A contractor who sprays field crops and orchards for farmers needs an agricultural spraying multirotor drone. He flies a fleet himself, at field edges and with one person to a machine, and pays for every repair. Machines travel two abreast in a van. They are filled on uneven ground, splashed with pesticide and fertiliser, and hosed down daily. The pilot must see from across a field which way the nose points.

The drone must take the packs that he already owns and charges: 66.6 V, 28 Ah, 13 kg, 122 mm long, 292 mm wide and 266 mm high without the handle, with a guide groove in each side.

It is a middle-priced product: price matters, but a lost spraying day costs more. The maker is a small aircraft firm with a general machine shop and printers. Regional suppliers cast, forge, weld, form sheet, lay up composites, and mould plastics and rubber; electronics are bought or made to order.

| Need | Target or limit |
|---|---|
| Production | 200 a year |
| Liquid carried | 35 L, 35 kg |
| Mass with battery, tank empty | 40 kg at most |
| Hover at full load, a fifth of the charge left | 7 min at least |
| Spray flow, at 2 to 3 bar | 7 L/min at least |
| Packed for transport | 1.65 x 0.80 x 1.15 m at most |
| Take-off space, over turning propellers | 3.3 x 3.3 m at most |
| Standing with a full tank | on a 15° side slope |
| One motor stops at full load | controlled descent |
| Setting up | one person, no tools, 3 min |
| Broken blade, pump or arm | exchanged in the field with hand tools |
| Cleaning | hose, daily |

## Design

**How many rotors, and how large**

Thirty-five kilograms of liquid and a 40 kg machine make 75 kg. I doubt the 40 with a 13 kg pack aboard, so I size the lift for about 80 kg, or 785 N.

The stopped motor decides the number of rotors. Its opposite must be throttled too, or the machine rolls over. With four rotors only two would go on lifting. With six, four remain. At 215 N each they give 860 N, which still exceeds the weight. Eight would be safer, but eight 914 mm propellers with 120 mm between tips need a circle 3.6 m across, and I have 3.3 m. Six it is, turning alternately left and right.

Hover time decides the diameter. I expect a 36 inch (914 mm) propeller to need 6.1 N m at 2,560 rpm for 130 N. Six of them take 9.8 kW at the shafts and about 11.3 kW from the pack, which is 170 A. Four fifths of 28 Ah then last 7.9 min. Power for a given thrust rises as the diameter falls, so 30 inches would take about 13.5 kW and last 6.6 min, which is too short. Forty inches would leave only 15 mm between front and rear tips, seen from above.

Each rotor is driven directly by a bought outrunner with its speed controller:

| | Needed | Motor gives |
|---|---|---|
| Hover | 6.1 N m | 7 N m rated |
| Full thrust, 3,300 rpm | 10.2 N m | 11 N m peak |

The upper margin is 8% on a torque that I only expect, so a thrust stand must measure it; full thrust is for seconds only.

**Folding six arms into a van**

The nose and tail arms are 586 mm long and hang down from hinges at a height of 718. Their ends stay 68 mm above the ground. The side arms are 835 mm long and would strike it, so they swing through 105° about upright pins and lie along the body. Front and rear arms overlap there, so they lie at two levels, with tube axes at 759 and 677.

That causes a collision on opening. The rear motors sweep under the open front arms, and their propeller bolts reach a height of 780. A level front arm would have its underside at 736. I therefore lean the front pins 4.8° aft and about 2° inward. The front arms rise as they open and clear those bolts by about 9 mm; the folded blades have still less room, to be worked out with sag and play before release. The price is front rotors that lean about 8° in flight, which costs 1% of their lift, and a front arm root of its own kind. The front arms must always open first.

A side arm at full thrust puts 215 N x 0.835 m = 180 N m on its hinge. Two bronze bushes with centres 38 mm apart share this as 4.7 kN each, on a 10 mm shoulder screw. The arm is a 45 x 42 carbon tube, which sees 73 MPa at the mouth of its socket. The same tube in aluminium would weigh about 200 g more per side arm.

Machined flanks stop each arm at both ends. A sprung, hardened wedge enters a notch in the fork and presses the arm on its stop, so wear doesn't become rattle. A thumb screw clamps it. A plain pin would need clearance, and the arm would shake in it. At the nose and tail, lift itself presses the arm on its stop.

**A tank through the middle**

Liquid is almost half the take-off mass, and it leaves in flight. A tank 150 mm off the rotors' centre would change the trim by 51 N m as it empties. So the tank drops through the frame at the centre, the battery stands behind it and the electronics sit in front.

The frame is two rails and two cross members of 30 x 30 x 2 box section in 6061-T6. The worst place is a cross member at the fork's bolts. Lift bends it there with 190 N m, and the drilled section carries about 130 MPa against 240 MPa yield. Fatigue at those holes must still be calculated. Welding would soften the corners, so milled corner blocks enter the tubes on spigots, with epoxy and M5 bolts.

The tank is rotationally moulded HDPE, 4 mm thick. Blow moulding would need a dearer tool, which 200 a year can't repay. Its shoulders stand on the rails, and two padded keepers with thumb screws hold it. The pump hangs under its floor. After four thumb screws, a self-closing coupling and two connectors, tank and pump lift out together.

**Putting the spray into the downwash**

One long boom across the body would have to fold as well. Instead a short boom hangs under each side rotor with two nozzles 324 mm apart, and travels with the arm. Eight 025 flat-fan tips pass 7 L/min at about 2.3 bar. I allow 0.4 bar for 2 m of 6 mm hose. The pump gives 8 L/min and bypasses at 4 bar. A flat on each nozzle's stem sets its fan across the line of flight when the arm is open.

**Keeping 170 A dry**

Two heavy leads run along the rails to a distribution board in the nose. The pack's own protection must pass the 380 A of full thrust, over five times what one arm draws, so with that alone a chafed harness could catch fire. Each arm's outlet on the board therefore has a fast 60 A fuse. It carries 32 A in hover and 70 A for the seconds of full thrust, but a short blows it before the wires overheat. The board, controller and radio modules sit in a tub made of the aluminium tray and a PBT rim. One closed hood seals on foam round that rim, and every lead passes a membrane grommet. A breather keeps the barometer at outside pressure. The hood is black and carries a red canopy; the tail cover is grey, so front and rear differ.

Harness and hose run inside each side arm and pass 12 mm beside the hinge pin, so folding changes their length by only about 25 mm, which loose waves in the tube take up. The nose and tail arms carry a harness only.

**How the pieces are made**

Forks, roots and blocks are milled, as their yearly numbers are in the hundreds. Blades number 1,200 a year of each hand, and also wear out, so they are moulded in PA6-GF30. The angled boom fittings are laser-sintered, because their sockets would need slides in skew directions. Motor clamps are sawn from one extrusion. The covers are injection-moulded: the hood's foam has only 0.9 mm of squeeze, which a thermoformed wall of uneven thickness would use up.

The frame is bonded first, then come tray, battery cradle and legs. Arms are built aside and pinned on: nose and tail, then the lower side arms, then the upper ones. Their harnesses are threaded and plugged in before the hood closes. Tank, propellers and battery come last.

**Check against the brief**

The model doesn't have the changes below yet; without the arms' connectors and fuse holders, the stronger motors and their controller it can't be released.

- **Liquid: met.** The well holds about 25 L and the part above the rails 13 L, so 38 L in all for the 35 L.
- **His own packs: not shown.** The bay takes 122 x 292 x 266 mm only as I drew the pack: 248 mm wide below its head, which is notched for the latch posts. The slides enter its grooves with 0.25 mm of play. But I assumed this shape and the sizes of groove and plug: all must be measured on his packs and the bay fitted to them. Their maker must confirm the 380 A, and more if the stronger motors draw it.
- **Mass: missed.** I estimate 45.9 kg, still to be weighed. I see no cheap way to shed 5.9 kg. Question to the buyer: does he take 45.9 kg and what the stronger motors add, or shall we work out a dearer airframe that is lighter throughout?
- **Hover: to be tested.** I calculate 7.9 min at 130 N a rotor. The estimated mass needs 132 N, which takes off a little, and the stronger motors' mass will take off more, so I must calculate it again with them.
- **Flow: to be tested** with water at the rear nozzles.
- **Transport: met.** 1.46 m over the nozzles, 0.70 m over the skids, 1.01 m over the tank's handle; allowed are 1.65, 0.80 and 1.15 m.
- **Take-off space: met.** 2.87 x 2.97 m of the 3.3 x 3.3 m.
- **Slope: met.** The skids stand 660 mm apart. Even with all mass at the frame's top, 733 mm up, it would tip only at 24°, against the 15° asked.
- **Stopped motor: missed as drawn, and to be tested with the changes.** 860 N against 794 N of weight is little, the four motors run above their rated torque, and heading will probably be lost. That leaves 8% to level and brake it, so it needs stronger motors, still to be sized, which add mass, and a flight controller that lands it level while it spins. The new motors must be no taller, or the rear ones strike the front arms on opening, and blades, arms, frame, wiring and fuses must be checked again at the higher thrust.
- **Setting up: to be tested.** No step needs a tool. But even without its pack the machine weighs 33 kg, so one person needs a ramp or trolley at the van, still to be designed.
- **Repairs: missed for the arm.** Blade and pump need hand tools only. An arm's plug is soldered on after its harness is threaded, and the hood comes off only once the tank is out. Each harness needs a sealed connector outside the tray, small enough to pass the hinge, so that an arm is exchanged without soldering or opening the hood. If the broken arm has shorted its wires, its fuse under the hood has blown too, and replacing that still takes a soldering iron, so the fuses need sealed plug-in holders within reach from outside.
- **Hosing down and a visible nose: to be tested.**
- **Pesticide and fertiliser: not shown.** Solvents can craze the ASA covers and ammonia can crack the brass elbows, so both must be soaked in his mixes, and changed if they suffer.
- **Price: not costed.** The cover moulds weigh heavily at 200 a year.

Some further weak spots stay open. Nothing clips the folded blades; hook-and-loop straps to tie them on the road aren't in the model yet and must be added. The blade shanks should see under 30 MPa at full thrust, an estimate that a fatigue test must confirm.

design.py (build123d, millimetres) builds the pieces and their assembly, and ends with product, the parts list, where each made piece names the folder of its shop programs. Its other words: bodies: what moves as one, the first standing still; joins: how the copies of a body hold; joints: a tree, each at 0 in the pose drawn; flexible: thin and springy; stops: copies that meet at the end of a range; followers: pushed along until they touch; springs: their two ends; cables: drawn only; order: each copy with the way it comes from, and how far; show: about six seconds of the product at work; carries: the load of its use; yearly: how many are made in a year; spec: the ratings, loads, sizes and flows of such a product; drives: what moves each axis; tools: tool points with their payload; balances: it walks, flies, swims or balances; tolerances: datums, sizes and fits that matter, by piece. Part 1 of 4:

FILE: design.py
"""Six-rotor 35 L crop sprayer, folded for transport. The nose points to -x."""
import functools
import math
from collections import defaultdict

from build123d import *


# Centre frame
FRAME_Z = 718  # middle plane of rails and corner blocks
RAIL, RAIL_WALL, RAIL_Y = 30, 2, 148  # drawn box section to EN 754-8, 25.5 inside at least
FRAME_TOP, FRAME_UNDER = FRAME_Z + RAIL / 2, FRAME_Z - RAIL / 2
FRONT_X, REAR_X, HINGE_Y = -317, 293, 222  # side hinges and cross members
SPIGOT, SPIGOT_LENGTH, SPIGOT_BOLTS, SPIGOT_CHAMFER = 25.4, 42, (9, 33), 1  # epoxy fills the gap, and cures in a fixture before the bolts are tightened
RAIL_SHOULDER, CROSS_SHOULDER = 45, 95  # from the hinge pin
SPIGOT_BORE, SPIGOT_BORE_DEPTHS = 18, (68, 88)  # lightening bores on the neutral axis
CROSS_HALF = HINGE_Y - CROSS_SHOULDER
CROSS_BOLTS_Y = [CROSS_HALF - b for b in SPIGOT_BOLTS]
RAIL_FRONT, RAIL_REAR = FRONT_X + RAIL_SHOULDER, REAR_X - RAIL_SHOULDER
CRUSH_D, CRUSH_WALL, CRUSH_LENGTH, CRUSH_HOLE = 10, 1.7, RAIL - RAIL_WALL, 10.1
REST_X, REST_WIDTH, REST_WEB, REST_SEAT, REST_SCREW_Z = (-130, 105), 15, 30, 14, 6
CLIP_X, CLIP_D, CLIP_BAND, CLIP_WIDTH, CLIP_REACH = (-75, 50), 25, 1.4, 12, 20.5  # P-clips for the loom

# Folding joints
ARM_STEP = 41  # the front arms lie so far above the frame's middle, the rear ones below
SIDE_FOLD, END_FOLD = 105, 90
# The front pins lean, so that the front arms rise as they open and the rear arms' motors pass under them.
# They lean aft and inward in such a ratio that the front rotors' thrust passes over the centre of mass, and makes no yaw.
KINK, LEAN_WAY, FRONT_LIFT = 4.8, 24, 9
NOSE_X, TAIL_X = -385, 400
PIN, PIN_LENGTH, PIN_THREAD = 10, 70, 8  # ISO 7379 shoulder screw
ROOT, TONGUE_R, CABLE_SLOT = 50, 23.5, 22
CABLE_WAY, CABLE_WAY_R, CABLE_SIDE = 36, 8.5, 12  # harness and hose pass so far beside the pin
SOCKET_FROM, ROOT_LENGTH, ROOT_BOLT_X = 45, 105, 90
FORK_GAP, LUG, LUG_R = 52, 9, 28.5
FORK_HALF = FORK_GAP / 2 + LUG
BUSH_D, BUSH_LENGTH, BUSH_FLANGE_D, BUSH_FLANGE, BUSH_LEAD, BUSH_BORE = 14, 12, 24, 0.9, 0.5, 10.06  # the bore closes 0.025 when pressed in
YOKE_R, YOKE_WINDOW, YOKE_SCREW_R, YOKE_SCREW_ANGLES = 42, 35, 33.5, (-138, -117, 117, 138)
JAW, JAW_PLAY, FORK_BOLT_Y, FORK_CHANNEL = 8, 0.4, 22, 20
# A spring drives each lock's self-locking wedge along one flank of its notch until the arm lies hard on its stop; a thumb screw then clamps the bolt.
LOCK_D, LOCK_TIP, LOCK_LENGTH, LOCK_TRAVEL, LOCK_KNOB_X = 10, 21, 41, 8, 51
WEDGE_TIP, WEDGE_ANGLE, WEDGE_LENGTH, NOTCH_FLOOR, NOTCH_RELIEF, LOCK_RESERVE = 5.6, 6, 13, 16, 0.6, 2.5  # the reserve of travel takes up fits and wear; both flanks stay flat over all of it
KNOB_THREAD, KNOB_LENGTH, KNOB_TURN = 5, 10, 180
LOCK_FROM, LOCK_TO, LOCK_FLOOR, LOCK_HEIGHT, LOCK_AXIS, LOCK_DRAIN = 30, 88, 84, 14, 6.5, 3
LOCK_SCREWS, LOCK_DOWELS = ([(x, -10), (x, 10)] for x in (41.5, 34.5))
DOWEL_D, DOWEL_LENGTH = 5, 16  # the dowels take the bolt's 4.5 kN when a hand leans on the arm
DOWEL_ZONE = 0.015  # position tolerance of their holes, so that any housing goes on any root
SPRING_D, SPRING_WIRE, SPRING_FREE = 9, 0.9, 33  # 13 N home and 23 N drawn back
SPRING_FITTED = LOCK_FLOOR - LOCK_TIP - LOCK_LENGTH
MAST_SCREW_Y, MAST_BASE, ANTENNA_D, ANTENNA_HEIGHT = 17, 22, 27, 43

# Arms and rotors; heights count from the tube's axis
TUBE_D, TUBE_WALL, SIDE_ARM, END_ARM, TUBE_PAST = 45, 1.5, 835, 586, 52
CLAMP_LENGTH, CLAMP_TOP, CLAMP_FLAT, CLAMP_EAR, CLAMP_EAR_Y, CLAMP_GAP = 90, 28, 18, 7, 34, 1
CLAMP_SCREW_Y = 29.5
CLAMP_SCREWS = [(x, y) for x in (-38, 38) for y in (-CLAMP_SCREW_Y, CLAMP_SCREW_Y)]
MOTOR_SCREWS = [(x, y) for x in (-22, 22) for y in (-11, 11)]
FLANGE_SCREWS = [(x, y) for x in (-21, 21) for y in (-12, 12)]
MOTOR_D, MOTOR_TOP, STATOR_D, STATOR_Z, STATOR_HEIGHT, SHAFT_D = 118, 72, 100, 41, 20, 12
BEARING_D, BEARING_WIDTH, BEARINGS_Z = 24, 6, (31, 55)  # 6901
ESC_FROM, ESC_TO, ESC_WIDTH, ESC_TOP, ESC_LEAD_X = -178, -58, 48, 56, -125
BAND_X, BAND_LENGTH = -164, 16
LEAD_HOLE, LEAD_FLANGE, CLOCK_X = 18, 23, 30  # the harness's grommet, and the dowel that clocks the motor on its tube
HUB_SCREWS = [(x, y) for x in (-11, 11) for y in (-11, 11)]
PIVOT_X, PIVOT_D, HUB_FLOOR, HUB_PAD, HUB_WIDTH, STRAP, STRAP_HOLE = 42, 8, 6, 12, 36, 3, 8.1
BLADE_ROOT, BLADE_ROOT_R, BLADE_WASHER, BLADE_FOLD, BLADE_DRAFT = 8, 14, 1, 94, 2
BLADE_CONE = 2.5  # the blade is moulded rising, so that its centrifugal pull relieves the bending by thrust at any speed
BLADE_BUSH, BLADE_BUSH_LENGTH, BLADE_WEB, BLADE_RIB = 10, 7.5, 4, 3.5
SHIM, DISC_D, DISC_BORE, DISC, DISC_FREE, DISCS_FITTED = 0.5, 16, 8.2, 0.6, 1.05, 1.5  # two DIN 2093 discs in series press each blade with 380 N
HUB_HEIGHT = HUB_PAD + BLADE_WASHER + BLADE_ROOT + SHIM + DISCS_FITTED
BLADE_STOP = PIVOT_X - (BLADE_ROOT_R - HUB_WIDTH / 2 * math.cos(math.radians(BLADE_FOLD))) / math.sin(math.radians(BLADE_FOLD))
# 36 inch propeller: 130 N for 6.1 N m at 2,560 rpm in loaded hover, and 215 N for 10.2 N m at 3,300 rpm.
# Distance from the pivot, leading edge, trailing edge, thickness, thickness at the edges, pitch angle
BLADE_ROWS = [(20, BLADE_ROOT_R, -BLADE_ROOT_R, BLADE_ROOT, BLADE_ROOT, 0), (34, 15, -17, 7.6, 5.5, 4), (56, 18, -28, 6.4, 2.4, 14), (85, 24, -41, 5, 1.2, 20), (125, 25, -43, 4.4, 1, 20),
              (190, 23, -37, 4, 1, 18), (260, 19, -29, 3.5, 1, 15.5), (330, 15, -21, 3, 1, 13.5), (385, 11, -15, 2.4, 1, 12), (415, 3, -9, 1.8, 1, 11)]
FULL_THRUST = 215
LEFT_SKEW, RIGHT_SKEW = 12.5, 22  # the foremost blades are parked askew, so that they lie side by side across the nose

# Spray booms
FLANGE_HEIGHT, FITTING_WALL, FITTING_PLAY = 14, 2.1, 0.3
DROP_D, BRANCH_D, BOOM_WALL, BOOM_DROP, BOOM_HALF, BOOM_SLOPE = 22, 20, 1, 205, 162, 13
DROP_TOP, DROP_END, TEE_Z = -CLAMP_TOP - 3, -BOOM_DROP + 14, -BOOM_DROP + 24
BRANCH_GAP, BRANCH_GRIP = 15, 17  # a branch ends so far from a fitting's centre, and is held so far
BRANCH_LENGTH = round(BOOM_HALF / math.cos(math.radians(BOOM_SLOPE))) - 2 * BRANCH_GAP
HOLDER_UP, HOLDER_DOWN, NOZZLE_STEM = 16, 22, 21
NOZZLE_FLAT, NOZZLE_TURN = 9, SIDE_FOLD - 90  # a flat on its stem turns each nozzle so that its fan lies across the line of flight
HOSE_D, MAIN_HOSE_D, MAIN_PORT_D, TEE_STEM, HOSE_WAY = 6, 12, 19, 12.7, 12

# Landing gear
SKID_LENGTH, TRACK, GEAR_D, GEAR_WALL, SLEEVE_D, SLEEVE_LENGTH = 900, 660, 25, 1.5, 40, 180
SKID_Z = SLEEVE_D / 2
LEG_X, LEG_LEAN, LEG_BOLT_X = 227, 15, 12
LEG_RUN = (FRAME_UNDER - SKID_Z) / math.cos(math.radians(LEG_LEAN))  # from the skid's axis to the rail
LEG_FROM, LEG_SHORT, LEG_SOCKET, LEG_FOOT_BOLT, LEG_TOP_BOLT = 17, 24, 56, 42, 44
BAR_D, BAR_RUN, BAR_GAP, BAR_BOLT = 20, 406, 19, 36
BAR_Z = SKID_Z + BAR_RUN * math.cos(math.radians(LEG_LEAN))
BAR_HALF = round(TRACK / 2 - BAR_RUN * math.sin(math.radians(LEG_LEAN)))
RADAR_PLATE, RADAR_FRONT, RADAR_UNDER, RADAR_UP, RADAR_HOLE_Y, RADAR_PITCH, RADAR_EAR = 10, 30, 24, 16, 41, 36, 5
RADAR_BACK = 4  # the terrain radar's middle, from the crossbar
DOG_D, DOG_LENGTH = 3.5, 2.5  # the set screw's point enters the crossbar, and fixes a radar plate's place and aim

# Tank
TANK_WALL, TANK_R, TANK_FLOOR, TANK_BELT, TANK_TOP = 4, 10, 318, 838, 935
WELL_FRONT, WELL_REAR, WELL_HALF, SHOULDER_X, SHOULDER_HALF = -125, 126, 128, 140, 160
HANDLE_FROM, HANDLE_TO, HANDLE_TOP, HANDLE_WIDTH = -35, 104, 1006, 28
NECK_X, NECK_Z, NECK_LEAN, NECK_D, NECK_BORE, NECK_PITCH = -126, 964, 22, 125, 106, 8  # stub trapezoidal thread 125 x 8
THREAD_DEPTH, THREAD_FLOOR, THREAD_ANGLE, THREAD_PLAY, THREAD_LEAD = 2, 3.6, 30, 0.3, 1.5
NECK_RELIEF_D, CAP_BORE, CAP_RELIEF_D, CAP_RELIEF = NECK_D - 2 * (THREAD_DEPTH + THREAD_PLAY), NECK_D + 2 * THREAD_PLAY, NECK_D + 1, 6
NECK_RING, NECK_FLANGE, NECK_THREAD, COLLAR_D, NECK_SPIGOT, NECK_HOLE = 22, 3, 13, 132, 3, 110
BEAD_D, BEAD_DROP, BEAD_HEIGHT = 148, 5, 20
NECK_FLARE = [(15, 64, 65), (130, 69, 115)]  # the neck's blend into the shoulder: drop and half axes
CAP_WALL, CAP_SKIRT, CAP_BOSS, VENT_D, GASKET, GASKET_SQUEEZE = 3, 18, 1.2, 6, 3, 1
STRAINER_RIM, STRAINER_SEAT = 1.5, 112
CAP_CEILING = GASKET - GASKET_SQUEEZE
THREAD_START = CAP_CEILING - CAP_RELIEF / 2 - 3 * NECK_PITCH
KEEPER_X, KEEPER_Z, KEEPER_PLATE, KEEPER_PITCH = -5, 755, 3, 50
POCKET, POCKET_DEPTH, KEEPER_TONGUE, PAD, PAD_SQUEEZE = (86, 14, 6), 12, (78, 6, 2.5), 8, 0.4  # length, height, corner
PUMP_X, PUMP_Y, PUMP_DROP, PUMP_BOSS = 79, -52, 27, 9
MOUNT_HOLE, MOUNT_D, MOUNT_GRIP, MOUNT_FLANGE = 8, 12, 4, 2  # rubber mounts of pump and battery socket
MOUNT_HEIGHT, PUMP_Z = MOUNT_GRIP + 2 * MOUNT_FLANGE, TANK_FLOOR - PUMP_BOSS - MOUNT_FLANGE
PUMP_SCREWS = [(x, y) for x in (-29, 29) for y in (-50, 57)]
OUTLET, LEVEL_SWITCH, DRAIN = (-30, 70), (-70, -20), (-10, 0)
BOSS_THREAD, BOSS_PITCH, BOSS_HOLE, BOSS_DROP, BOSS_SEAL, BOSS_SQUEEZE, STUD_LENGTH = 20, 1.5, 26, 10, 2, 0.4, 13  # M20 x 1.5
STUD_SEAT = TANK_FLOOR - BOSS_DROP - BOSS_SEAL + BOSS_SQUEEZE
METER_X, METER_Y, METER_Z, MANIFOLD_Z, METER_PITCH = -222, -35, 585, 657, 50

# Battery bay
SHEET, BEND_R = 2, 2
BATTERY_FROM, BATTERY_TO, BATTERY_HALF, BATTERY_HEAD_HALF = 150, 272, 124, 146
BATTERY_FLOOR, BATTERY_SHOULDER, BATTERY_TOP = 560, 775, 826
CRADLE_HALF, GUIDE_BOLT_X, GUIDE_FLOOR, GUIDE_HEIGHT, POST, HEAD_WAY = 127, 196, 4, 36, 14, 9.5
SOCKET_X, SOCKET_Y, SOCKET_PITCH = 180, -80, 64
BATTERY_X = (BATTERY_FROM + BATTERY_TO) / 2
SLIDE_WIDTH, SLIDE, SLIDE_PLAY, SLIDE_LEAD, SLIDE_TAPER, SLIDE_SCREWS_Z = 30, 9, 0.25, 8, 30, (580, 635, 690)  # rails in the pack's grooves
LATCH, LATCH_HOLE, LATCH_REACH, LATCH_GRIP, LATCH_TURN, LATCH_Z = 3, 5.1, 28, 9, 90, BATTERY_TOP + 0.3
DETENT_R, DETENT_HOLE, PLUNGER_D, PLUNGER_LENGTH, BALL_D, STOP_PIN, STOP_PIN_LENGTH, STOP_PIN_OUT = 8.5, 3, 5, 6, 4, 3, 10, 2.5
PRESS_IN_ACETAL = 0.1

# Nose and tail
SKIN = 2.5
TRAY_TOP, TRAY_FRONT, TRAY_REAR, TRAY_HALF = FRAME_TOP + SHEET, -388, -148, 163
CHIN_X, CHIN_Z, TUNNEL_X, TUNNEL_HALF = -390, 758, -299, 38
# x, then half width and height of: foot, belt, ledge, shoulder, canopy edge, crease, ridge
NOSE_ROWS = [(-450, (127.5, 735), (126, 800), (121, 808), (108, 820), (82, 828), (56, 829), (28, 830)),
             (-400, (147.5, 735), (146, 808), (140, 818), (128, 840), (94, 851), (60, 859), (30, 863)),
             (-345, (162, 735), (160, 812), (151, 823), (139, 856), (112, 869), (62, 877), (30, 880)),
             (-295, (163, 735), (162, 812), (154, 823), (144, 870), (122, 879), (66, 885), (34, 888)),
             (-268, (163, 735), (162, 812), (155, 823), (146, 877), (126, 884), (68, 890), (40, 894)),
             (-205, (163, 735), (162, 812), (156, 823), (148, 886), (132, 890), (72, 898), (46, 903)),
             (-140, (163, 735), (162, 812), (156, 823), (148, 890), (134, 893), (74, 902), (48, 907))]
CREST = [[(-326, 0, 876), (-284, 60, 882), (-186, 84, 896)], [(-305, 0, 900), (-270, 40, 905), (-186, 47, 917)]]  # foot and top of the canopy's crest
NOSE_PLAN = [(-440, 0), (-424, 86), (-398, 140), (-384, 200), (-130, 200)]
CANOPY_PLAN = [(-460, 0), (-460, 84), (-422, 84), (-352, 108), (-340, 120), (-278, 120), (-268, 127), (-130, 137)]
NOSE_BACK = [(-149, 720), (-150.5, 812), (-180, 890), (-212, 916), (-240, 940)]  # x and z of the wall behind
CANOPY_SEAM = [(-470, 826), (-400, 826), (-230, 868), (-100, 868)]  # x and z of its lower edge
CANOPY_BOND, SIDE_RIB_X, SIDE_RIB = 0.2, -188, 1.5
RIM, RIM_TOP, RIM_FOOT, RIM_DRAFT, SEAL_Z, SEAL_WIDTH, SEAL, SEAL_GAP = 2, 780, 2.5, 0.6, 772, 9, 3, 2.1  # the avionics bay's rim and its foam seal
RIM_R = RIM / 2  # in its inside corners
SHELL_SCREWS, SHELL_SCREW_Z = [(-370, 155.15, 104.7), (-149.42, 60, 0)], 746  # x, y and the way that the wall faces; below the seal
# Membrane grommets by their hole: flange, its thickness, and x, y and size of each lead that they grip
GROMMETS = {16: (21, 1.5, [(0, 0, 9)]), 25: (31, 2, [(4, 0, 9), (-6, 0, 3)]), 32: (39, 2, [(5, 6, 10), (4, -7, 9), (-8, 2, 4)]),
            40: (48, 2.2, [(8, -7, 10), (9, 7, 9), (-3, 11, 9), (-13, 5, 4), (-13, -3, 4), (-4, 0, 4), (-8, -10, 4), (0, -14, 3)])}
WAYS = {"left front": (-358, -75, TRAY_TOP, 25), "right front": (-358, 75, TRAY_TOP, 25), "left rear": (-182, -100, TRAY_TOP, 32), "right rear": (-182, 100, TRAY_TOP, 40),
        "nose": (-356, 0, CHIN_Z + RIM, 16)}
BREATHER, BREATHER_HOLE = (-250, 30), 32.3  # under the board; it keeps the barometer's sealed bay at the pressure outside
BREATHER_THREAD, BREATHER_PITCH, BREATHER_STUD, BREATHER_NUT = 32, 1.5, 10, (39, 6)  # M32 x 1.5 to EN 60423; the nut's flats and height
COVER_FROM, COVER_TO, COVER_HALF, COVER_HIGH, COVER_LOW, COVER_SCREW_Y = 279, 372, 106, 806, 764, 134
BOARD_X, BOARD_LENGTH, BOARD_WIDTH, BOARD_CORNER, BOARD, BOARD_LIFT, DECK_LIFT = -238, 110, 150, 4, 2, 12, 40
BOARD_HOLES = [(x, y) for x in (-47, 25) for y in (-40, 40)]
ARM_SOCKETS = [(x, y) for y in (-63, 63) for x in (-36, -8, 20)]
XT90, XT90_SOCKET, XT90_NOSE, XT90_PITCH, XT90_PIN = (21.6, 10.4), 12, 10, 11, 6  # Amass XT90; minus is at the keyed end
PLUG_SHOULDER, PLUG_NECK = DECK_LIFT - XT90_SOCKET - 0.5, 6  # the deck lies over the plugs' shoulders, and keeps them in
TERMINAL, TERMINAL_HEIGHT, TERMINAL_ROWS, TERMINAL_PITCH, TERMINAL_HOLE = 16, 14, 6, 2.54, 1.5
BOARD_LUGS = [(43, -22), (43, 22)]
FUSE_D, FUSE_LENGTH, FUSE_PITCH, FUSE_PINS, FUSE_PIN = 10.3, 38, 34, 5, 2  # two pins at each end
ARM_FUSES = [(x, y) for y in (-20, 20) for x in (-26, 2, 14)]
AUX_SOCKETS, SIGNAL_SOCKET = [(-44, -14), (-44, 14)], (-10, 40)
SPEED_HEADERS = [(-44, -28), *[(x, math.copysign(53, y)) for x, y in ARM_SOCKETS]]  # the pump's, then each arm's
BOARD_TOP = TRAY_TOP + BOARD_LIFT + BOARD
DECK_TOP = BOARD_TOP + DECK_LIFT + SHEET

# ISO metric threads and fasteners. Every screw without a lock nut is set with threadlocker; those through the ASA covers have a dry nylon patch instead.
PITCH = {3: 0.5, 4: 0.7, 5: 0.8, 6: 1, 8: 1.25, 10: 1.5}
CLEAR = {3: 3.4, 4: 4.5, 5: 5.5, 6: 6.6}
CAP_HEAD = {3: (5.5, 2.5), 4: (7, 3), 5: (8.5, 4), 6: (10, 5), 8: (13, 6)}  # ISO 4762: head, key
BUTTON_HEAD = {3: (5.7, 1.65, 2), 4: (7.6, 2.2, 2.5), 5: (9.5, 2.75, 3)}  # ISO 7380: head, height, key
THUMB_HEAD = {4: (16, 3.5, 9.5), 5: (20, 4, 11.5)}  # DIN 464: head, its knurled rim, height
LOCK_NUT = {4: (7, 3.2, 5), 5: (8, 4.7, 6.2), 6: (10, 5.2, 7), 8: (13, 6.8, 9.2)}  # ISO 10511: flats, hexagon, height
RIVET_NUT, NUT_HEAD = {4: (6, 9, 10, 4.5), 5: (7, 10, 12, 5.5)}, 1  # blind rivet nuts: hole, head, length, thread
CLINCH_STUD, STANDOFF_STUD = 18, 6  # M4 self-clinching stud, M3 standoff

UP, DOWN, SIDES = (0, 0, 1), (0, 0, -1), (-1, 1)
X, Y, BACK_X, BACK_Y = (1, 0, 0), (0, 1, 0), (-1, 0, 0), (0, -1, 0)
ON_BASE = (Align.CENTER, Align.CENTER, Align.MIN)
FROM_TOP = (Align.CENTER, Align.CENTER, Align.MAX)


def facing(point, way):
    """A place at point whose z axis runs along way."""
    return Plane(point, z_dir=way).location


def polar(radius, angle):
    return radius * math.cos(math.radians(angle)), radius * math.sin(math.radians(angle))


def block(xs, ys, zs, mode=Mode.ADD):
    """A box between two values on each axis."""
    with Locations((sum(xs) / 2, sum(ys) / 2, sum(zs) / 2)):
        return Box(abs(xs[1] - xs[0]), abs(ys[1] - ys[0]), abs(zs[1] - zs[0]), mode=mode)


def rod(d, z0, z1, mode=Mode.ADD):
    with Locations((0, 0, (z0 + z1) / 2)):
        Cylinder(d / 2, abs(z1 - z0), mode=mode)


def bore(d, depth, lead=0.0):
    """A hole down from each current location, with a lead-in chamfer."""
    Cylinder(d / 2, depth, align=FROM_TOP, mode=Mode.SUBTRACT)
    if lead:
        Cone(d / 2, d / 2 + lead, lead, align=FROM_TOP, mode=Mode.SUBTRACT)


def tapped(d, depth):
    """A blind thread, drilled three pitches deeper."""
    bore(d, depth)
    bore(d - PITCH[d], depth + 3 * PITCH[d])


def dowel_hole():
    """Reamed for half of a dowel, and drilled deeper."""
    bore(DOWEL_D, DOWEL_LENGTH / 2 + 0.2)
    bore(DOWEL_D - 0.3, DOWEL_LENGTH / 2 + 1.2)


def both_sides(half):
    """A closed outline from its half on the +y side."""
    return half + [(x, -y) for x, y in reversed(half) if y]


def outline(points):
    Polygon(*(points if sum(a[0] * b[1] - a[1] * b[0] for a, b in zip(points, points[1:] + points[:1])) > 0 else points[::-1]), align=None)


def corners(sketch, points):
    return [sketch.vertices().sort_by_distance((*p, 0))[0] for p in points]


# ---------------------------------------------------------------- centre frame

RAIL_BOLTS_X = [RAIL_FRONT + SPIGOT_BOLTS[0], GUIDE_BOLT_X] + [s * LEG_X + k * LEG_BOLT_X for s in SIDES for k in SIDES]
RAIL_NUTS = [(x, k * REST_SCREW_Z, 4) for x in REST_X for k in SIDES] + [(KEEPER_X + k * KEEPER_PITCH / 2, 0, 4) for k in SIDES] + [(x, 0, 5) for x in CLIP_X]
NUT_FACE = RAIL_Y + RAIL / 2 + NUT_HEAD  # rests, keepers and clips stand on the rivet nuts' heads
RAIL_SLEEVES_X, CROSS_SLEEVES_X = (LEG_BOLT_X - LEG_X, GUIDE_BOLT_X), (-FORK_BOLT_Y, FORK_BOLT_Y)
CROSS_HOLES = [(s * y, CLEAR[5]) for s in SIDES for y in CROSS_BOLTS_Y] + [(x, CLEAR[6]) for x in CROSS_SLEEVES_X]


def box_section(start, end, sleeves):
    with BuildPart() as tube:
        with BuildSketch(Plane.YZ.offset(start)):
            RectangleRounded(RAIL, RAIL, RAIL_WALL)
            Rectangle(RAIL - 2 * RAIL_WALL, RAIL - 2 * RAIL_WALL, mode=Mode.SUBTRACT)
        extrude(amount=end - start)
        with Locations(*[(x, 0, RAIL / 2) for x in sleeves]):
            bore(CRUSH_HOLE, RAIL_WALL)
    return tube.part


def make_side_rail():
    with BuildPart() as rail:
        add(box_section(RAIL_FRONT, RAIL_REAR, RAIL_SLEEVES_X))
        with Locations(*[(x, 0, RAIL / 2) for x in RAIL_BOLTS_X]):
            bore(CLEAR[5], RAIL)
        for x, z, d in RAIL_NUTS:
            with Locations(facing((x, -RAIL / 2, z), BACK_Y)):
                bore(RIVET_NUT[d][0], RAIL_WALL)
    return rail.part


def make_cross_member():
    with BuildPart() as member:
        add(box_section(-CROSS_HALF, CROSS_HALF, CROSS_SLEEVES_X))
        for x, d in CROSS_HOLES:
            with Locations((x, 0, RAIL / 2)):
                bore(d, RAIL)
    return member.part


RAIL_OFFSET = HINGE_Y - RAIL_Y
CORNER_TAPS = [polar(YOKE_SCREW_R, a - SIDE_FOLD / 2) for a in YOKE_SCREW_ANGLES]
CORNER_BOLTS = [(RAIL_SHOULDER + b, RAIL_OFFSET) for b in SPIGOT_BOLTS] + [(0, CROSS_SHOULDER + b) for b in SPIGOT_BOLTS]
SPIGOT_ENDS = [((RAIL_SHOULDER + SPIGOT_LENGTH, RAIL_OFFSET, 0), X), ((0, CROSS_SHOULDER + SPIGOT_LENGTH, 0), Y)]
COVER_TAP = (0, HINGE_Y - COVER_SCREW_Y)
PIN_SEAT = PIN_LENGTH - FORK_GAP - LUG
PIN_LEAN = [math.sin(math.radians(KINK)) * k for k in (1, math.tan(math.radians(LEAN_WAY)))]
FRONT_PIN = Vector(*PIN_LEAN, math.sqrt(1 - math.hypot(*PIN_LEAN) ** 2))
SEAT_R = 46
CHAMFER_OUT = 0.5  # the chamfers' vee lies so far beside each spigot, and runs out in the shoulder
SPIGOT_EDGES = [((RAIL_SHOULDER, RAIL_OFFSET + s * (SPIGOT / 2 + CHAMFER_OUT)), 0) for s in SIDES] + [((s * (SPIGOT / 2 + CHAMFER_OUT), CROSS_SHOULDER), 90) for s in SIDES]


def leaning(side, origin):
    """A front hinge: z along its pin, x toward the folded arm."""
    pin = Vector(FRONT_PIN.X, -side * FRONT_PIN.Y, FRONT_PIN.Z)
    return Plane(origin, x_dir=Vector(1, 0, 0) - pin * pin.X, z_dir=pin).location


FRONT_SEAT = leaning(-1, (0, 0, ARM_STEP + FRONT_LIFT)) * Pos(0, 0, -FORK_GAP / 2)  # where the yoke stands on the left front block


def corner_plan():
    half, web = SPIGOT / 2, RAIL_SHOULDER - 7
    rail_end, cross_end = RAIL_SHOULDER + SPIGOT_LENGTH, CROSS_SHOULDER + SPIGOT_LENGTH
    rail_tips = [(rail_end, RAIL_OFFSET - half), (rail_end, RAIL_OFFSET + half)]
    cross_tips = [(half, cross_end), (-half, cross_end)]
    roots = [(web, RAIL_OFFSET - half), (half, RAIL_OFFSET + half), (-half, CROSS_SHOULDER - 9)]
    rim = [(-YOKE_R, 14), (-YOKE_R, -14), (-8, -24), (20, -20), (web, 30)]
    with BuildSketch() as plan:
        outline([*rim, roots[0], *rail_tips, roots[1], *cross_tips, roots[2]])
        fillet(corners(plan, rim), 14)
        fillet(corners(plan, roots), 6.5)
        chamfer(corners(plan, rail_tips + cross_tips), 1.5)
    return plan.sketch


def corner_blank():
    """The block with its two spigots, whose chamfers clear the inside corners of the box section."""
    with BuildPart() as vee:
        with BuildSketch(Plane.YZ):
            outline([(0, 0), (5, 5), (-5, 5)])
        extrude(amount=SPIGOT_LENGTH + 1)
        Cone(0, 5, 5, align=ON_BASE)
    with BuildPart() as corner:
        extrude(corner_plan(), amount=RAIL / 2, both=True)
        for s in SIDES:
            block((RAIL_SHOULDER, 100), (0, 100), (s * SPIGOT / 2, s * RAIL), Mode.SUBTRACT)
            block((-RAIL, RAIL), (CROSS_SHOULDER, 150), (s * SPIGOT / 2, s * RAIL), Mode.SUBTRACT)
            with Locations(*[Pos(x, y, s * (SPIGOT / 2 - SPIGOT_CHAMFER - CHAMFER_OUT)) * Rot(0, 0, turn) * Rot(90 - 90 * s, 0, 0) for (x, y), turn in SPIGOT_EDGES]):
                add(vee.part, mode=Mode.SUBTRACT)
        with Locations(*[(x, y, RAIL / 2) for x, y in CORNER_BOLTS]):
            bore(CLEAR[5], RAIL)
        for end, depth in zip(SPIGOT_ENDS, SPIGOT_BORE_DEPTHS):
            with Locations(facing(*end)):
                bore(SPIGOT_BORE, depth)
    return corner.part


def make_rear_corner_block():
    """Alike on both faces, so that one piece serves left and right."""
    with BuildPart() as corner:
        add(corner_blank())
        for s in SIDES:
            with Locations(facing((0, 0, s * RAIL / 2), (0, 0, s))):
                bore(PIN, PIN_SEAT, 0.5)
        with Locations((0, 0, RAIL / 2)):
            bore(PIN_THREAD, RAIL)
            with Locations(*CORNER_TAPS):
                bore(5, RAIL)
            with Locations(COVER_TAP):
                bore(4, RAIL)
    return corner.part


def make_left_corner_block():
    """The front block, with a leaning seat for the yoke."""
    with BuildPart() as corner:
        with BuildSketch():
            add(corner_plan())
            Circle(SEAT_R, mode=Mode.INTERSECT)
        extrude(amount=RAIL)
        split(bisect_by=Plane(FRONT_SEAT), keep=Keep.BOTTOM)
        add(corner_blank())
        with Locations(FRONT_SEAT):
            bore(PIN, PIN_SEAT, 0.5)
            tapped(PIN_THREAD, 25)
            with Locations(*CORNER_TAPS):
                tapped(5, 16)
    return corner.part


def make_right_corner_block():
    return mirror(make_left_corner_block(), Plane.XZ)


def wedge_half(reach):
    """Half the width of the bolt's wedge, so far from the hinge pin."""
    return WEDGE_TIP / 2 + (reach - LOCK_TIP) * math.tan(math.radians(WEDGE_ANGLE))


def lock_notches(angles):
    """The wedge bears on the flank that faces the nearer stop; the other flank is relieved."""
    ends = (NOTCH_FLOOR, LUG_R + 5)
    with BuildSketch() as notches:
        for a, s in zip(angles, (1, -1)):
            with Locations(Rot(0, 0, a)):
                outline([(x, s * wedge_half(x)) for x in ends] + [(x, -s * (wedge_half(x) + NOTCH_RELIEF)) for x in ends[::-1]])
        fillet(notches.vertices(), 2.25)
    return notches.sketch


def make_hinge_yoke():
    """Two posts and a cap. The posts' flanks stop the arm, folded and open; the harness leaves between them."""
    flank = 27
    with BuildSketch() as posts:
        Circle(YOKE_R)
        for s in SIDES:
            with Locations(Rot(0, 0, s * SIDE_FOLD / 2)):
                Rectangle(2 * YOKE_R, ROOT, align=(Align.MIN, Align.CENTER), mode=Mode.SUBTRACT)
                with Locations((flank, 0)):
                    Rectangle(YOKE_R, 2 * YOKE_R, align=(Align.MIN, Align.CENTER), mode=Mode.SUBTRACT)
        Rectangle(2 * YOKE_R, ROOT, align=(Align.MIN, Align.CENTER), mode=Mode.SUBTRACT)
    with BuildPart() as yoke:
        with BuildSketch(Plane.XY.offset(FORK_GAP / 2)) as cap:
            add(posts.sketch)
            Circle(LUG_R)
            for s in SIDES:
                with Locations(Rot(0, 0, s * SIDE_FOLD / 2) * Pos(flank / 2, s * ROOT / 4)):
                    Rectangle(flank, ROOT / 2)
            fillet(corners(cap, [polar(LUG_R, s * (SIDE_FOLD / 2 + math.degrees(math.acos(flank / LUG_R)))) for s in SIDES]), 12)
            add(lock_notches((-SIDE_FOLD / 2, SIDE_FOLD / 2)), mode=Mode.SUBTRACT)
        extrude(amount=LUG)
        with BuildSketch() as feet:
            add(posts.sketch)
            Circle(ROOT / 2, mode=Mode.SUBTRACT)
            Rectangle(2 * YOKE_R, YOKE_WINDOW, mode=Mode.SUBTRACT)
            fillet([v for v in feet.vertices() if abs(abs(v.Y) - YOKE_WINDOW / 2) < 0.01], 2)
        extrude(amount=FORK_GAP / 2, both=True)
        with Locations((0, 0, FORK_HALF)):
            bore(PIN, LUG, 0.5)
            with Locations(*[polar(YOKE_SCREW_R, a) for a in YOKE_SCREW_ANGLES]):
                bore(CLEAR[5], LUG + FORK_GAP)
            with Locations((0, -MAST_SCREW_Y), (0, MAST_SCREW_Y)):
                bore(3, LUG)
    return yoke.part


NOSE_REACH, TAIL_REACH = FRONT_X - RAIL / 2 - NOSE_X, TAIL_X - REAR_X - RAIL / 2


def end_fork(reach):
    """The pin lies along z; the arm hangs along x and flies along y, where lift presses it against the bridge."""
    half, jaw, bridge = RAIL / 2 + JAW, (RAIL + JAW_PLAY) / 2, ROOT / 2 + 11
    with BuildPart() as fork:
        with BuildSketch() as side:
            outline([(half, -reach - RAIL), (half, 0), (0, 0), (-21, 30), (-bridge, 30), (-bridge, 2), (-half, -20), (-half, -reach - RAIL)])
            Circle(LUG_R)
            fillet(corners(side, [(-half, -20), (half, -17), (-16, 23)]), 6)
            with Locations((0, -reach)):
                Rectangle(2 * jaw, RAIL, align=(Align.CENTER, Align.MAX), mode=Mode.SUBTRACT)
            chamfer(corners(side, [(s * jaw, -reach - RAIL) for s in SIDES]), 1)
            with Locations(*[(s * (jaw - 5.5), -reach - 2) for s in SIDES]):
                Circle(5.5, mode=Mode.SUBTRACT)  # corner relief
        extrude(amount=FORK_HALF, both=True)
        with BuildSketch(Plane.XZ.offset(ROOT / 2)):
            with Locations((-ROOT / 2 + 3, 0)):
                Rectangle(2 * ROOT, FORK_GAP, align=(Align.MIN, Align.CENTER))
                Rectangle(6, FORK_GAP - 13)
                with Locations(*[(0, s * (FORK_GAP / 2 - 6.5)) for s in SIDES]):
                    Circle(6.5)
        extrude(amount=-2 * ROOT, mode=Mode.SUBTRACT)
        with BuildSketch(Plane.YZ):
            SlotCenterPoint((-(reach - 2) / 2, 0), (-22, 0), FORK_CHANNEL)  # harness way
        extrude(amount=bridge + 1, both=True, mode=Mode.SUBTRACT)
        with BuildSketch(Plane.XY.offset(FORK_GAP / 2)):
            add(lock_notches((0, END_FOLD)))
        extrude(amount=LUG, mode=Mode.SUBTRACT)
        with Locations((0, 0, FORK_HALF)):
            bore(PIN, 2 * FORK_HALF, 0.5)
        with Locations(*[facing((-half, -reach - RAIL / 2, s * FORK_BOLT_Y), (-1, 0, 0)) for s in SIDES]):
            bore(CLEAR[6], 2 * half)
    return fork.part


def make_nose_fork():
    return end_fork(NOSE_REACH)


def make_tail_fork():
    return end_fork(TAIL_REACH)


def make_arm_rest():
    """Stands on the rail's outer face, along x; the folded arm lies in its mouth."""
    centre, inner = (HINGE_Y - NUT_FACE, ARM_STEP), TUBE_D / 2 + 0.4
    with BuildPart() as rest:
        with BuildSketch() as side:
            outline([(0, -RAIL / 2 + 2), (REST_WEB, -RAIL / 2 + 2), (REST_WEB, 11), (centre[0], 11), (centre[0], ARM_STEP), (REST_WEB + 0.1, ARM_STEP), (12, RAIL / 2 - 2), (0, RAIL / 2 - 2)])
            with Locations(centre):
                Circle(ARM_STEP - 11)
                Rectangle(TUBE_D, 2 * TUBE_D, align=(Align.MIN, Align.CENTER), mode=Mode.SUBTRACT)
                Circle(inner, mode=Mode.SUBTRACT)
            fillet(corners(side, [(REST_WEB, 11), (12, RAIL / 2 - 2)]), 3.5)
        extrude(amount=REST_WIDTH / 2, both=True)
        with Locations(*[facing((0, s * REST_SCREW_Z, 0), (-1, 0, 0)) for s in SIDES]):
            bore(CLEAR[4], REST_SEAT)
        with Locations(*[facing((REST_WEB + 4, s * REST_SCREW_Z, 0), (1, 0, 0)) for s in SIDES]):
            bore(8, REST_WEB + 4 - REST_SEAT)
    return rest.part


# ---------------------------------------------------------------- arms

FRONT_TUBE = Pos(0, 0, -FRONT_LIFT) * Rot(0, -KINK, 0)  # a front arm's tube, seen from its leaning hinge
COLLAR_FROM = SOCKET_FROM + 3


def tongue_plan(end):
    with BuildSketch() as plan:
        with BuildLine():
            nose = CenterArc((0, 0), TONGUE_R, 97, 166)
            Polyline(nose @ 1, (10, -ROOT / 2), (end, -ROOT / 2), (end, ROOT / 2), (10, ROOT / 2), nose @ 0)
        make_face()
    return plan.sketch


def arm_root(tube):
    """Tongue on the hinge pin (z), and socket for the tube. The slot lets harness and hose pass the pin."""
    with BuildPart() as root:
        extrude(tongue_plan(COLLAR_FROM + 5), amount=ROOT / 2, both=True)
        if tube.position.Z:
            block((SOCKET_FROM - 2, COLLAR_FROM + 5), (-ROOT / 2, ROOT / 2), (-ROOT / 2 - 6, 0))
        split(bisect_by=Plane(tube * facing((COLLAR_FROM, 0, 0), (1, 0, 0))), keep=Keep.BOTTOM)
        with BuildSketch(Plane(tube * facing((COLLAR_FROM, 0, 0), (1, 0, 0)))):
            RegularPolygon(ROOT / 2, 8, major_radius=False, rotation=22.5)
        extrude(amount=ROOT_LENGTH - COLLAR_FROM)
        block((-ROOT, TONGUE_R), (-ROOT, ROOT), (-CABLE_SLOT / 2, CABLE_SLOT / 2), Mode.SUBTRACT)
        with Locations(tube * facing((ROOT_LENGTH, 0, 0), (1, 0, 0))):
            bore(TUBE_D + 0.2, ROOT_LENGTH - SOCKET_FROM, 0.5)
        with BuildSketch(Plane.YZ):
            RectangleRounded(CABLE_WAY, CABLE_SLOT, CABLE_WAY_R)
        extrude(amount=SOCKET_FROM + 2, mode=Mode.SUBTRACT)
        for s in SIDES:
            with Locations(facing((0, 0, s * ROOT / 2), (0, 0, s))):
                bore(BUSH_D, ROOT / 2, 0.5)
        with Locations(*[(x, y, ROOT / 2) for x, y in LOCK_SCREWS]):
            tapped(4, 9.5)
        with Locations(*[(x, y, ROOT / 2) for x, y in LOCK_DOWELS]):
            dowel_hole()
        with Locations(tube * facing((ROOT_BOLT_X, ROOT / 2, 0), (0, 1, 0))):
            bore(CLEAR[5], ROOT)
    return root.part


def make_arm_root():
    return arm_root(Pos(0, 0, 0))


def make_front_arm_root():
    return arm_root(FRONT_TUBE)


def make_hinge_bush():
    with BuildPart() as bush:
        rod(BUSH_D + 0.04, -BUSH_LENGTH, 0)
        chamfer(bush.edges().sort_by(Axis.Z)[0], BUSH_LEAD)
        rod(BUSH_FLANGE_D, 0, BUSH_FLANGE)
        chamfer(bush.edges().sort_by(Axis.Z)[-1], BUSH_LEAD)  # leads the tongue into its fork
        rod(BUSH_BORE, -BUSH_LENGTH, BUSH_FLANGE, Mode.SUBTRACT)
    return bush.part


KNOB_SLOT = (LOCK_KNOB_X - LOCK_RESERVE, LOCK_KNOB_X + LOCK_TRAVEL - 0.1)


def make_lock_housing():
    with BuildPart() as housing:
        with BuildSketch() as plan:
            outline(both_sides([(LOCK_FROM, 15.5), (46, 15.5), (56, 7.5), (LOCK_TO, 7.5)]))
            fillet(plan.vertices().filter_by(lambda v: v.X != 56), 2)
            fillet(plan.vertices().filter_by(lambda v: v.X == 56), 8)
        extrude(amount=LOCK_HEIGHT)
        with Locations(facing((LOCK_FROM, 0, LOCK_AXIS), (-1, 0, 0))):
            bore(LOCK_D, LOCK_FLOOR - LOCK_FROM, 0.5)
        with Locations(facing((LOCK_FLOOR - LOCK_DRAIN, 0, LOCK_AXIS), Y)):
            rod(LOCK_DRAIN, -LOCK_D, LOCK_D, Mode.SUBTRACT)  # rinses the spring's room
        with BuildSketch(Plane.XY.offset(LOCK_AXIS)):
            SlotCenterPoint((sum(KNOB_SLOT) / 2, 0), (KNOB_SLOT[1], 0), KNOB_THREAD + 0.2)
        extrude(amount=LOCK_HEIGHT, mode=Mode.SUBTRACT)
        with Locations(*[(x, y, LOCK_HEIGHT) for x, y in LOCK_SCREWS]):
            bore(CLEAR[4], LOCK_HEIGHT)
        with Locations(*[facing((x, y, 0), DOWN) for x, y in LOCK_DOWELS]):
            dowel_hole()
    return housing.part


LOCK_BOLT_D = LOCK_D - 0.06


def wedge_flats():
    """What is cut from both sides of the bolt's tip; the bolt runs along y."""
    heel = wedge_half(LOCK_TIP + WEDGE_LENGTH)
    with BuildSketch() as flats:
        for s in SIDES:
            outline([(s * wedge_half(LOCK_TIP - 6), -6), (s * heel, WEDGE_LENGTH), (s * 12, WEDGE_LENGTH), (s * 12, -6)])
        fillet(corners(flats, [(s * heel, WEDGE_LENGTH) for s in SIDES]), 3.25)
    return flats.sketch


def make_lock_bolt():
    with BuildPart() as bolt:
        rod(LOCK_BOLT_D, 0, LOCK_LENGTH)
        chamfer(bolt.edges().filter_by(GeomType.CIRCLE), 0.5)
        with Locations(facing((-LOCK_D / 2, 0, LOCK_KNOB_X - LOCK_TIP), (-1, 0, 0))):
            bore(KNOB_THREAD, LOCK_D)
        extrude(Plane.YZ * wedge_flats(), amount=LOCK_D, both=True, mode=Mode.SUBTRACT)
    return bolt.part


def make_lock_spring():
    with BuildPart() as spring:
        rod(SPRING_D, 0, SPRING_FITTED)
        rod(SPRING_D - 2 * SPRING_WIRE, 0, SPRING_FITTED, Mode.SUBTRACT)
    return spring.part


MAST = Rot(math.degrees(math.acos(FRONT_PIN.Z)), 0, 0)  # stands nearly upright on the leaning yoke


def make_mast_base():
    """Stands over the hinge pin's head."""
    with BuildPart() as base:
        with Locations(MAST):
            rod(23, 1.5, MAST_BASE)
        with BuildSketch():
            Circle(13)
            SlotCenterToCenter(2 * MAST_SCREW_Y, 9, rotation=90)
        extrude(amount=3)
        rod(17.5, 0, 10, Mode.SUBTRACT)
        with Locations(MAST):
            rod(7, 0, MAST_BASE, Mode.SUBTRACT)  # for an M6 heat-set insert
        with Locations((0, -MAST_SCREW_Y, 3), (0, MAST_SCREW_Y, 3)):
            bore(CLEAR[3], 3)
        with Locations(facing((-13, 0, 9), BACK_X)):
            bore(5, 26)  # coaxial lead
    return base.part


def arm_tube(arm, bolt_way):
    """Roll-wrapped carbon tube, from the hinge pin along x; the motor stands on its +z side."""
    with BuildPart() as tube:
        with Locations(facing((0, 0, 0), (1, 0, 0))):
            rod(TUBE_D, SOCKET_FROM, arm + TUBE_PAST)
            rod(TUBE_D - 2 * TUBE_WALL, SOCKET_FROM, arm + TUBE_PAST, Mode.SUBTRACT)
        with Locations(facing((ROOT_BOLT_X, 0, 0), bolt_way)):
            rod(CLEAR[5], -TUBE_D, TUBE_D, Mode.SUBTRACT)
        with Locations((arm + ESC_LEAD_X, 0, 0)):
            rod(LEAD_HOLE, 0, TUBE_D, Mode.SUBTRACT)
        with Locations((arm + CLOCK_X, 0, 0)):
            rod(DOWEL_D + 0.05, 0, TUBE_D, Mode.SUBTRACT)
        with Locations((arm, 0, 0)):
            rod(HOSE_WAY, -TUBE_D, 0, Mode.SUBTRACT)  # hose
    return tube.part


def front_arm_tube(side):
    """Its root bolt leans with the hinge, so that the folded arm's motor stands upright."""
    return arm_tube(SIDE_ARM, Plane(leaning(side, (0, 0, 0))).y_dir)


def clamp_section():
    """Half of the tube clamp, as extruded: ring, ears and a flat back."""
    low, ear = CLAMP_GAP / 2, CLAMP_GAP / 2 + CLAMP_EAR
    with BuildSketch() as section:
        outline([(s * y, z) for s in SIDES for y, z in [(CLAMP_EAR_Y, low), (CLAMP_EAR_Y, ear), (24, ear), (CLAMP_FLAT, 19), (CLAMP_FLAT, CLAMP_TOP)][::-s]])
        fillet(corners(section, [(s * y, z) for s in SIDES for y, z in [(24, ear), (CLAMP_FLAT, 19)]]), 3.3)
        Circle(TUBE_D / 2, mode=Mode.SUBTRACT)
    return section.sketch


def clamp_half(length):
    return extrude(Plane.YZ * clamp_section(), amount=length / 2, both=True, mode=Mode.PRIVATE)


MOTOR_SCREW_SEAT = CLAMP_TOP - 3.5


def make_motor_saddle():
    with BuildPart() as saddle:
        add(clamp_half(CLAMP_LENGTH))
        with Locations(*CLAMP_SCREWS):
            rod(4, 0, CLAMP_EAR + 1, Mode.SUBTRACT)
        with Locations(*MOTOR_SCREWS):
            rod(CLEAR[4], 0, CLAMP_TOP, Mode.SUBTRACT)
            rod(8, 0, MOTOR_SCREW_SEAT, Mode.SUBTRACT)
        with Locations((CLOCK_X, 0)):
            rod(DOWEL_D, 0, CLAMP_TOP, Mode.SUBTRACT)
    return saddle.part


def make_motor_cap():
    with BuildPart() as cap:
        add(clamp_half(CLAMP_LENGTH))
        with Locations(*CLAMP_SCREWS):
            rod(CLEAR[4], 0, CLAMP_EAR + 1, Mode.SUBTRACT)
        with Locations(*FLANGE_SCREWS):
            rod(4, 0, CLAMP_TOP, Mode.SUBTRACT)
        rod(HOSE_WAY, 0, CLAMP_TOP, Mode.SUBTRACT)  # hose
    return cap.part


def make_controller_band():
    with BuildPart() as band:
        add(clamp_half(BAND_LENGTH))
        with Locations((0, -CLAMP_SCREW_Y), (0, CLAMP_SCREW_Y)):
            rod(CLEAR[4], 0, CLAMP_EAR + 1, Mode.SUBTRACT)
    return band.part


def make_blade_holder():
    """Two pads for the blades, and two walls that stop them when folded."""
    with BuildPart() as holder:
        with BuildSketch() as plan:
            with Locations((-PIVOT_X, 0), (PIVOT_X, 0)):
                Circle(BLADE_ROOT_R - 1)
            Rectangle(2 * BLADE_STOP, HUB_WIDTH)
            make_hull()
        extrude(amount=HUB_PAD)
        block((-BLADE_STOP, BLADE_STOP), (-HUB_WIDTH / 2, HUB_WIDTH / 2), (HUB_PAD, HUB_HEIGHT))
        block((4 - BLADE_STOP, BLADE_STOP - 4), (-HUB_WIDTH, HUB_WIDTH), (HUB_FLOOR, HUB_HEIGHT), Mode.SUBTRACT)
        with Locations((-PIVOT_X, 0, HUB_PAD), (PIVOT_X, 0, HUB_PAD)):
            bore(PIVOT_D, 2)
            bore(6, HUB_PAD)
        with Locations((0, 0, HUB_FLOOR)):
            bore(10, HUB_FLOOR)  # the motor's pilot
            with Locations(*HUB_SCREWS):
                bore(CLEAR[4], HUB_FLOOR)
    return holder.part


def make_blade_strap():
    with BuildPart() as strap:
        with BuildSketch():
            SlotCenterToCenter(2 * PIVOT_X, 22)
            with Locations((-PIVOT_X, 0), (PIVOT_X, 0)):
                Circle(STRAP_HOLE / 2, mode=Mode.SUBTRACT)
        extrude(amount=STRAP)
    return strap.part


def blade_line(row, hand, skin):
    """Points of a section from leading to trailing edge: skin 1 its back, -1 its face, 0 its camber line."""
    x, lead, trail, thick, edge, pitch = row
    rise, draft = (x - BLADE_ROWS[0][0]) * math.tan(math.radians(BLADE_CONE)), abs(skin) * edge / 2 * math.tan(math.radians(BLADE_DRAFT))
    points = []
    for t, full in ((0, 0), (0.06, 0.55), (0.18, 0.92), (0.35, 1), (0.55, 0.85), (0.78, 0.48), (1, 0)):
        y = lead + t * (trail - lead)
        camber = 0.01 * pitch * (lead - trail) * t * (1 - t)
        points.append((x, hand * (y + draft * (2 * t - 1)), rise + y * math.tan(math.radians(pitch)) + camber + skin * (edge + (thick - edge) * full) / 2))
    return points


def blade_section(row, hand):
    back, middle, face = (blade_line(row, hand, skin) for skin in (1, 0, -1))
    steps = list(range(len(back)))
    return Face(Wire([Edge.make_spline(back, parameters=steps), Edge.make_line(back[-1], middle[-1]), Edge.make_line(middle[-1], face[-1]),
                      Edge.make_spline(face[::-1], parameters=steps), Edge.make_line(face[0], middle[0]), Edge.make_line(middle[0], back[0])]))

def blade_flutes(hand):
    """They core root and shank to a web between three ribs, and run out where the aerofoil is thin"""
    rows = [(0, *BLADE_ROWS[0][1:]), *BLADE_ROWS[1:4]]
    webs = [(x, lead, trail, web, web, pitch) for k, (x, lead, trail, _, _, pitch) in enumerate(BLADE_ROWS) for web in [BLADE_WEB if k < 3 else rows[-1][3] + 0.4]]
    with BuildPart() as flutes:
        with BuildSketch():
            for s in SIDES:
                outline([(x, hand * ((lead + trail) / 2 + s * BLADE_RIB / 2)) for x, lead, trail, *_ in rows]
                        + [(x, hand * ((lead if s > 0 else trail) - s * BLADE_RIB)) for x, lead, trail, *_ in reversed(rows)])
            Circle(BLADE_ROOT_R - BLADE_RIB)
            Circle(BLADE_BUSH / 2 + BLADE_RIB, mode=Mode.SUBTRACT)
            Rectangle(2 * BLADE_ROOT_R, BLADE_RIB, mode=Mode.SUBTRACT)
        extrude(amount=3 * BLADE_ROOT, both=True)
        block((-BLADE_ROOT_R, webs[0][0]), (-BLADE_ROOT_R, BLADE_ROOT_R), (-BLADE_WEB / 2, BLADE_WEB / 2), Mode.SUBTRACT)
        loft([blade_section(row, hand) for row in webs], mode=Mode.SUBTRACT)
    return flutes.part


def blade(hand):
    """The root runs into the aerofoil without a step."""
    shank, flutes = BLADE_ROWS[0][0], blade_flutes(hand)
    with BuildPart() as part:
        with BuildSketch():
            SlotCenterPoint((shank, 0), (0, 0), 2 * BLADE_ROOT_R)
        extrude(amount=BLADE_ROOT / 2, both=True, taper=BLADE_DRAFT)
        split(bisect_by=Plane.YZ.offset(shank), keep=Keep.BOTTOM)
        loft([blade_section(row, hand) for row in BLADE_ROWS])
        add(flutes, mode=Mode.SUBTRACT)
        rod(BLADE_BUSH, -BLADE_ROOT, BLADE_ROOT, Mode.SUBTRACT)
    return part.part


def make_blade_ccw():
    return blade(1)


def make_blade_cw():
    return blade(-1)


# ---------------------------------------------------------------- nylon tube fittings

DRAFT = math.tan(math.radians(0.6))


def socket_core(way, d, start, end):
    """The bore for a tube of diameter d, opening along way with draft."""
    return facing((0, 0, 0), way) * Solid.make_cone(d / 2 + FITTING_PLAY / 2, d / 2 + FITTING_PLAY / 2 + DRAFT * (end - start), end - start, Plane.XY.offset(start))


def fitting_core(way, d, start, end):
    """A socket, cored on to the fitting's middle behind the shoulder that stops the tube; its mouth has a lead-in."""
    mouth = d / 2 + FITTING_PLAY / 2 + DRAFT * (end - start)
    core = socket_core(way, d, start, end).fuse(facing((0, 0, 0), way) * Solid.make_cone(mouth - 0.2, mouth + 0.4, 1.2, Plane.XY.offset(end - 1.2)))
    return core.fuse(socket_core(way, d - 3, 0, start)) if start else core


def fitting_body(sockets):
    """Sockets (way, tube, bore from, to) that meet at the origin, in the xz plane."""
    with BuildPart() as body:
        for way, d, start, end in sockets:
            with Locations(facing((0, 0, 0), way)):
                rod(d + 2 * FITTING_WALL + FITTING_PLAY * (start <= 0), 0, end)
    return body.part


def fitting(sockets, bolts=()):
    with BuildPart() as part:
        add(fitting_body(sockets))
        for socket in sockets:
            add(fitting_core(*socket), mode=Mode.SUBTRACT)
        for point, way in bolts:
            with Locations(facing(point, way)):
                rod(CLEAR[4], -GEAR_D, GEAR_D, Mode.SUBTRACT)
    return part.part


def in_plane(angle):
    x, z = polar(1, angle)
    return x, 0, z


SKID_TEE = [(in_plane(0), GEAR_D, 0, 24), (in_plane(180), GEAR_D, 0, 24), (UP, GEAR_D, LEG_FROM, 54)]
SKID_TEE_BOLTS = [((0, 0, LEG_FOOT_BOLT), X), ((0, 0, 0), Y)]
SKID_TEE_D = GEAR_D + 2 * FITTING_WALL + FITTING_PLAY
BAR_TEE = [(UP, GEAR_D, 0, 20), (DOWN, GEAR_D, 0, 20), (in_plane(LEG_LEAN), BAR_D, BAR_GAP, 46)]
BAR_TEE_BOLT = (tuple(BAR_BOLT * v for v in in_plane(LEG_LEAN)), in_plane(LEG_LEAN + 90))
JUNCTION = [(UP, DROP_D, DROP_END + BOOM_DROP, 36)] + [(in_plane(a), BRANCH_D, BRANCH_GAP, BRANCH_GAP + BRANCH_GRIP) for a in (-BOOM_SLOPE, 180 + BOOM_SLOPE)]
NOZZLE_HOLDER = [(UP, NOZZLE_STEM, 0, HOLDER_UP), (DOWN, NOZZLE_STEM, 0, HOLDER_DOWN), (in_plane(180 - BOOM_SLOPE), BRANCH_D, BRANCH_GAP, BRANCH_GAP + BRANCH_GRIP)]


def make_skid_tee():
    return fitting(SKID_TEE, SKID_TEE_BOLTS)


def make_crossbar_tee():
    return fitting(BAR_TEE, [BAR_TEE_BOLT])


def make_boom_junction():
    with BuildPart() as junction:
        add(fitting(JUNCTION))
        with Locations(facing((0, DROP_D, TEE_Z + BOOM_DROP), (0, 1, 0))):
            bore(TEE_STEM + 0.3, DROP_D)
    return junction.part


def make_nozzle_holder():
    with BuildPart() as holder:
        add(fitting(NOZZLE_HOLDER))
        with BuildSketch(Plane.XY.offset(1.5 - HOLDER_DOWN)):
            with Locations(Rot(0, 0, NOZZLE_TURN) * Pos(NOZZLE_FLAT + FITTING_PLAY / 2, 0)):
                Rectangle(NOZZLE_STEM, NOZZLE_STEM, align=(Align.MIN, Align.CENTER))
            Circle(NOZZLE_STEM / 2 + 1, mode=Mode.INTERSECT)
        extrude(amount=HOLDER_DOWN + HOLDER_UP - 3)
    return holder.part


def make_mirrored_nozzle_holder():
    return mirror(make_nozzle_holder(), Plane.XZ)


FLANGE_WALL, FLANGE_PILOT = 3, 8


def flange_body():
    with BuildPart() as body:
        with BuildSketch():
            RectangleRounded(60, 2 * CLAMP_FLAT + 2, 5)
        with BuildSketch(Plane.XY.offset(FLANGE_HEIGHT - 1.5)) as rim:
            RectangleRounded(73, 2 * CLAMP_FLAT + 10, 7)
        loft()
        extrude(rim.sketch, amount=1.5)
        Cone(HOSE_WAY / 2 - 0.2, HOSE_WAY / 2 - 0.1, FLANGE_PILOT, align=FROM_TOP)  # locates it, and shields the hose from the carbon's edge
    return body.part


def make_boom_flange():
    """A ribbed cup, open downward when fitted, with the drop tube's socket in its middle."""
    with BuildPart() as flange:
        add(flange_body())
        with BuildSketch(Plane.XY.offset(FLANGE_WALL)):
            RectangleRounded(57, 2 * CLAMP_FLAT - 1, 4)
        with BuildSketch(Plane.XY.offset(FLANGE_HEIGHT)):
            RectangleRounded(68, 2 * CLAMP_FLAT + 5, 5)
        loft(mode=Mode.SUBTRACT)
        with Locations((0, 0, FLANGE_WALL)):
            Cone(DROP_D / 2 + 3, DROP_D / 2 + 2.6, FLANGE_HEIGHT + 2, align=ON_BASE)
        with BuildSketch(Plane.XY.offset(FLANGE_WALL)):
            Rectangle(59, 2.2)
        extrude(amount=3, taper=2)
        add(socket_core(UP, DROP_D, FLANGE_WALL, FLANGE_HEIGHT + 5), mode=Mode.SUBTRACT)
        with Locations((0, 0, -FLANGE_PILOT)):
            Cone(4.2, 4.4, FLANGE_PILOT + FLANGE_WALL + 3, align=ON_BASE, mode=Mode.SUBTRACT)
        with Locations(*FLANGE_SCREWS):
            rod(CLEAR[4], 0, FLANGE_WALL, Mode.SUBTRACT)
    return flange.part


# ---------------------------------------------------------------- tubes and landing gear

def round_tube(d, wall, start, end, bolts=()):
    with BuildPart() as tube:
        rod(d, start, end)
        rod(d - 2 * wall, start, end, Mode.SUBTRACT)
        with Locations(*[facing((0, 0, z), (1, 0, 0)) for z in bolts] or [Pos(0, 0, end + d)]):
            rod(CLEAR[4], -d, d, Mode.SUBTRACT)
    return tube.part


LEG_TO, LEG_HOLES = round(LEG_RUN - LEG_SHORT, 1), (LEG_FOOT_BOLT, round(LEG_RUN - LEG_TOP_BOLT, 1))
BAR_END, BAR_HOLES = BAR_HALF - BAR_GAP - 0.5, (BAR_BOLT - BAR_HALF, BAR_HALF - BAR_BOLT)


def make_crush_sleeve():
    """Passes one wall of the box section and stands on the other, round each bolt that misses the spigots."""
    return round_tube(CRUSH_D, CRUSH_WALL, -CRUSH_LENGTH, 0)


def make_leg():
    return round_tube(GEAR_D, GEAR_WALL, LEG_FROM, LEG_TO, LEG_HOLES)


def make_skid():
    return round_tube(GEAR_D, GEAR_WALL, -SKID_LENGTH / 2, SKID_LENGTH / 2, (-LEG_X, LEG_X))


def make_skid_sleeve():
    return round_tube(SLEEVE_D, (SLEEVE_D - GEAR_D + 1) / 2, 0, SLEEVE_LENGTH)


def make_crossbar():
    with BuildPart() as bar:
        add(round_tube(BAR_D, GEAR_WALL, -BAR_END, BAR_END, BAR_HOLES))
        with Locations(*[facing((0, -BAR_D / 2, s * RADAR_HOLE_Y), BACK_Y) for s in SIDES]):
            bore(DOG_D + 0.1, BAR_D / 2)
    return bar.part


def make_branch_tube():
    return round_tube(BRANCH_D, BOOM_WALL, 0, BRANCH_LENGTH)


def make_drop_tube():
    with BuildPart() as tube:
        add(round_tube(DROP_D, BOOM_WALL, DROP_END, DROP_TOP))
        with Locations(facing((0, DROP_D / 2, TEE_Z), (0, 1, 0))):
            bore(TEE_STEM + 0.3, DROP_D / 2)
    return tube.part


LEG_PAD, LEG_PAD_DEPTH, LEG_BOSS = (40, 32), 26, 31
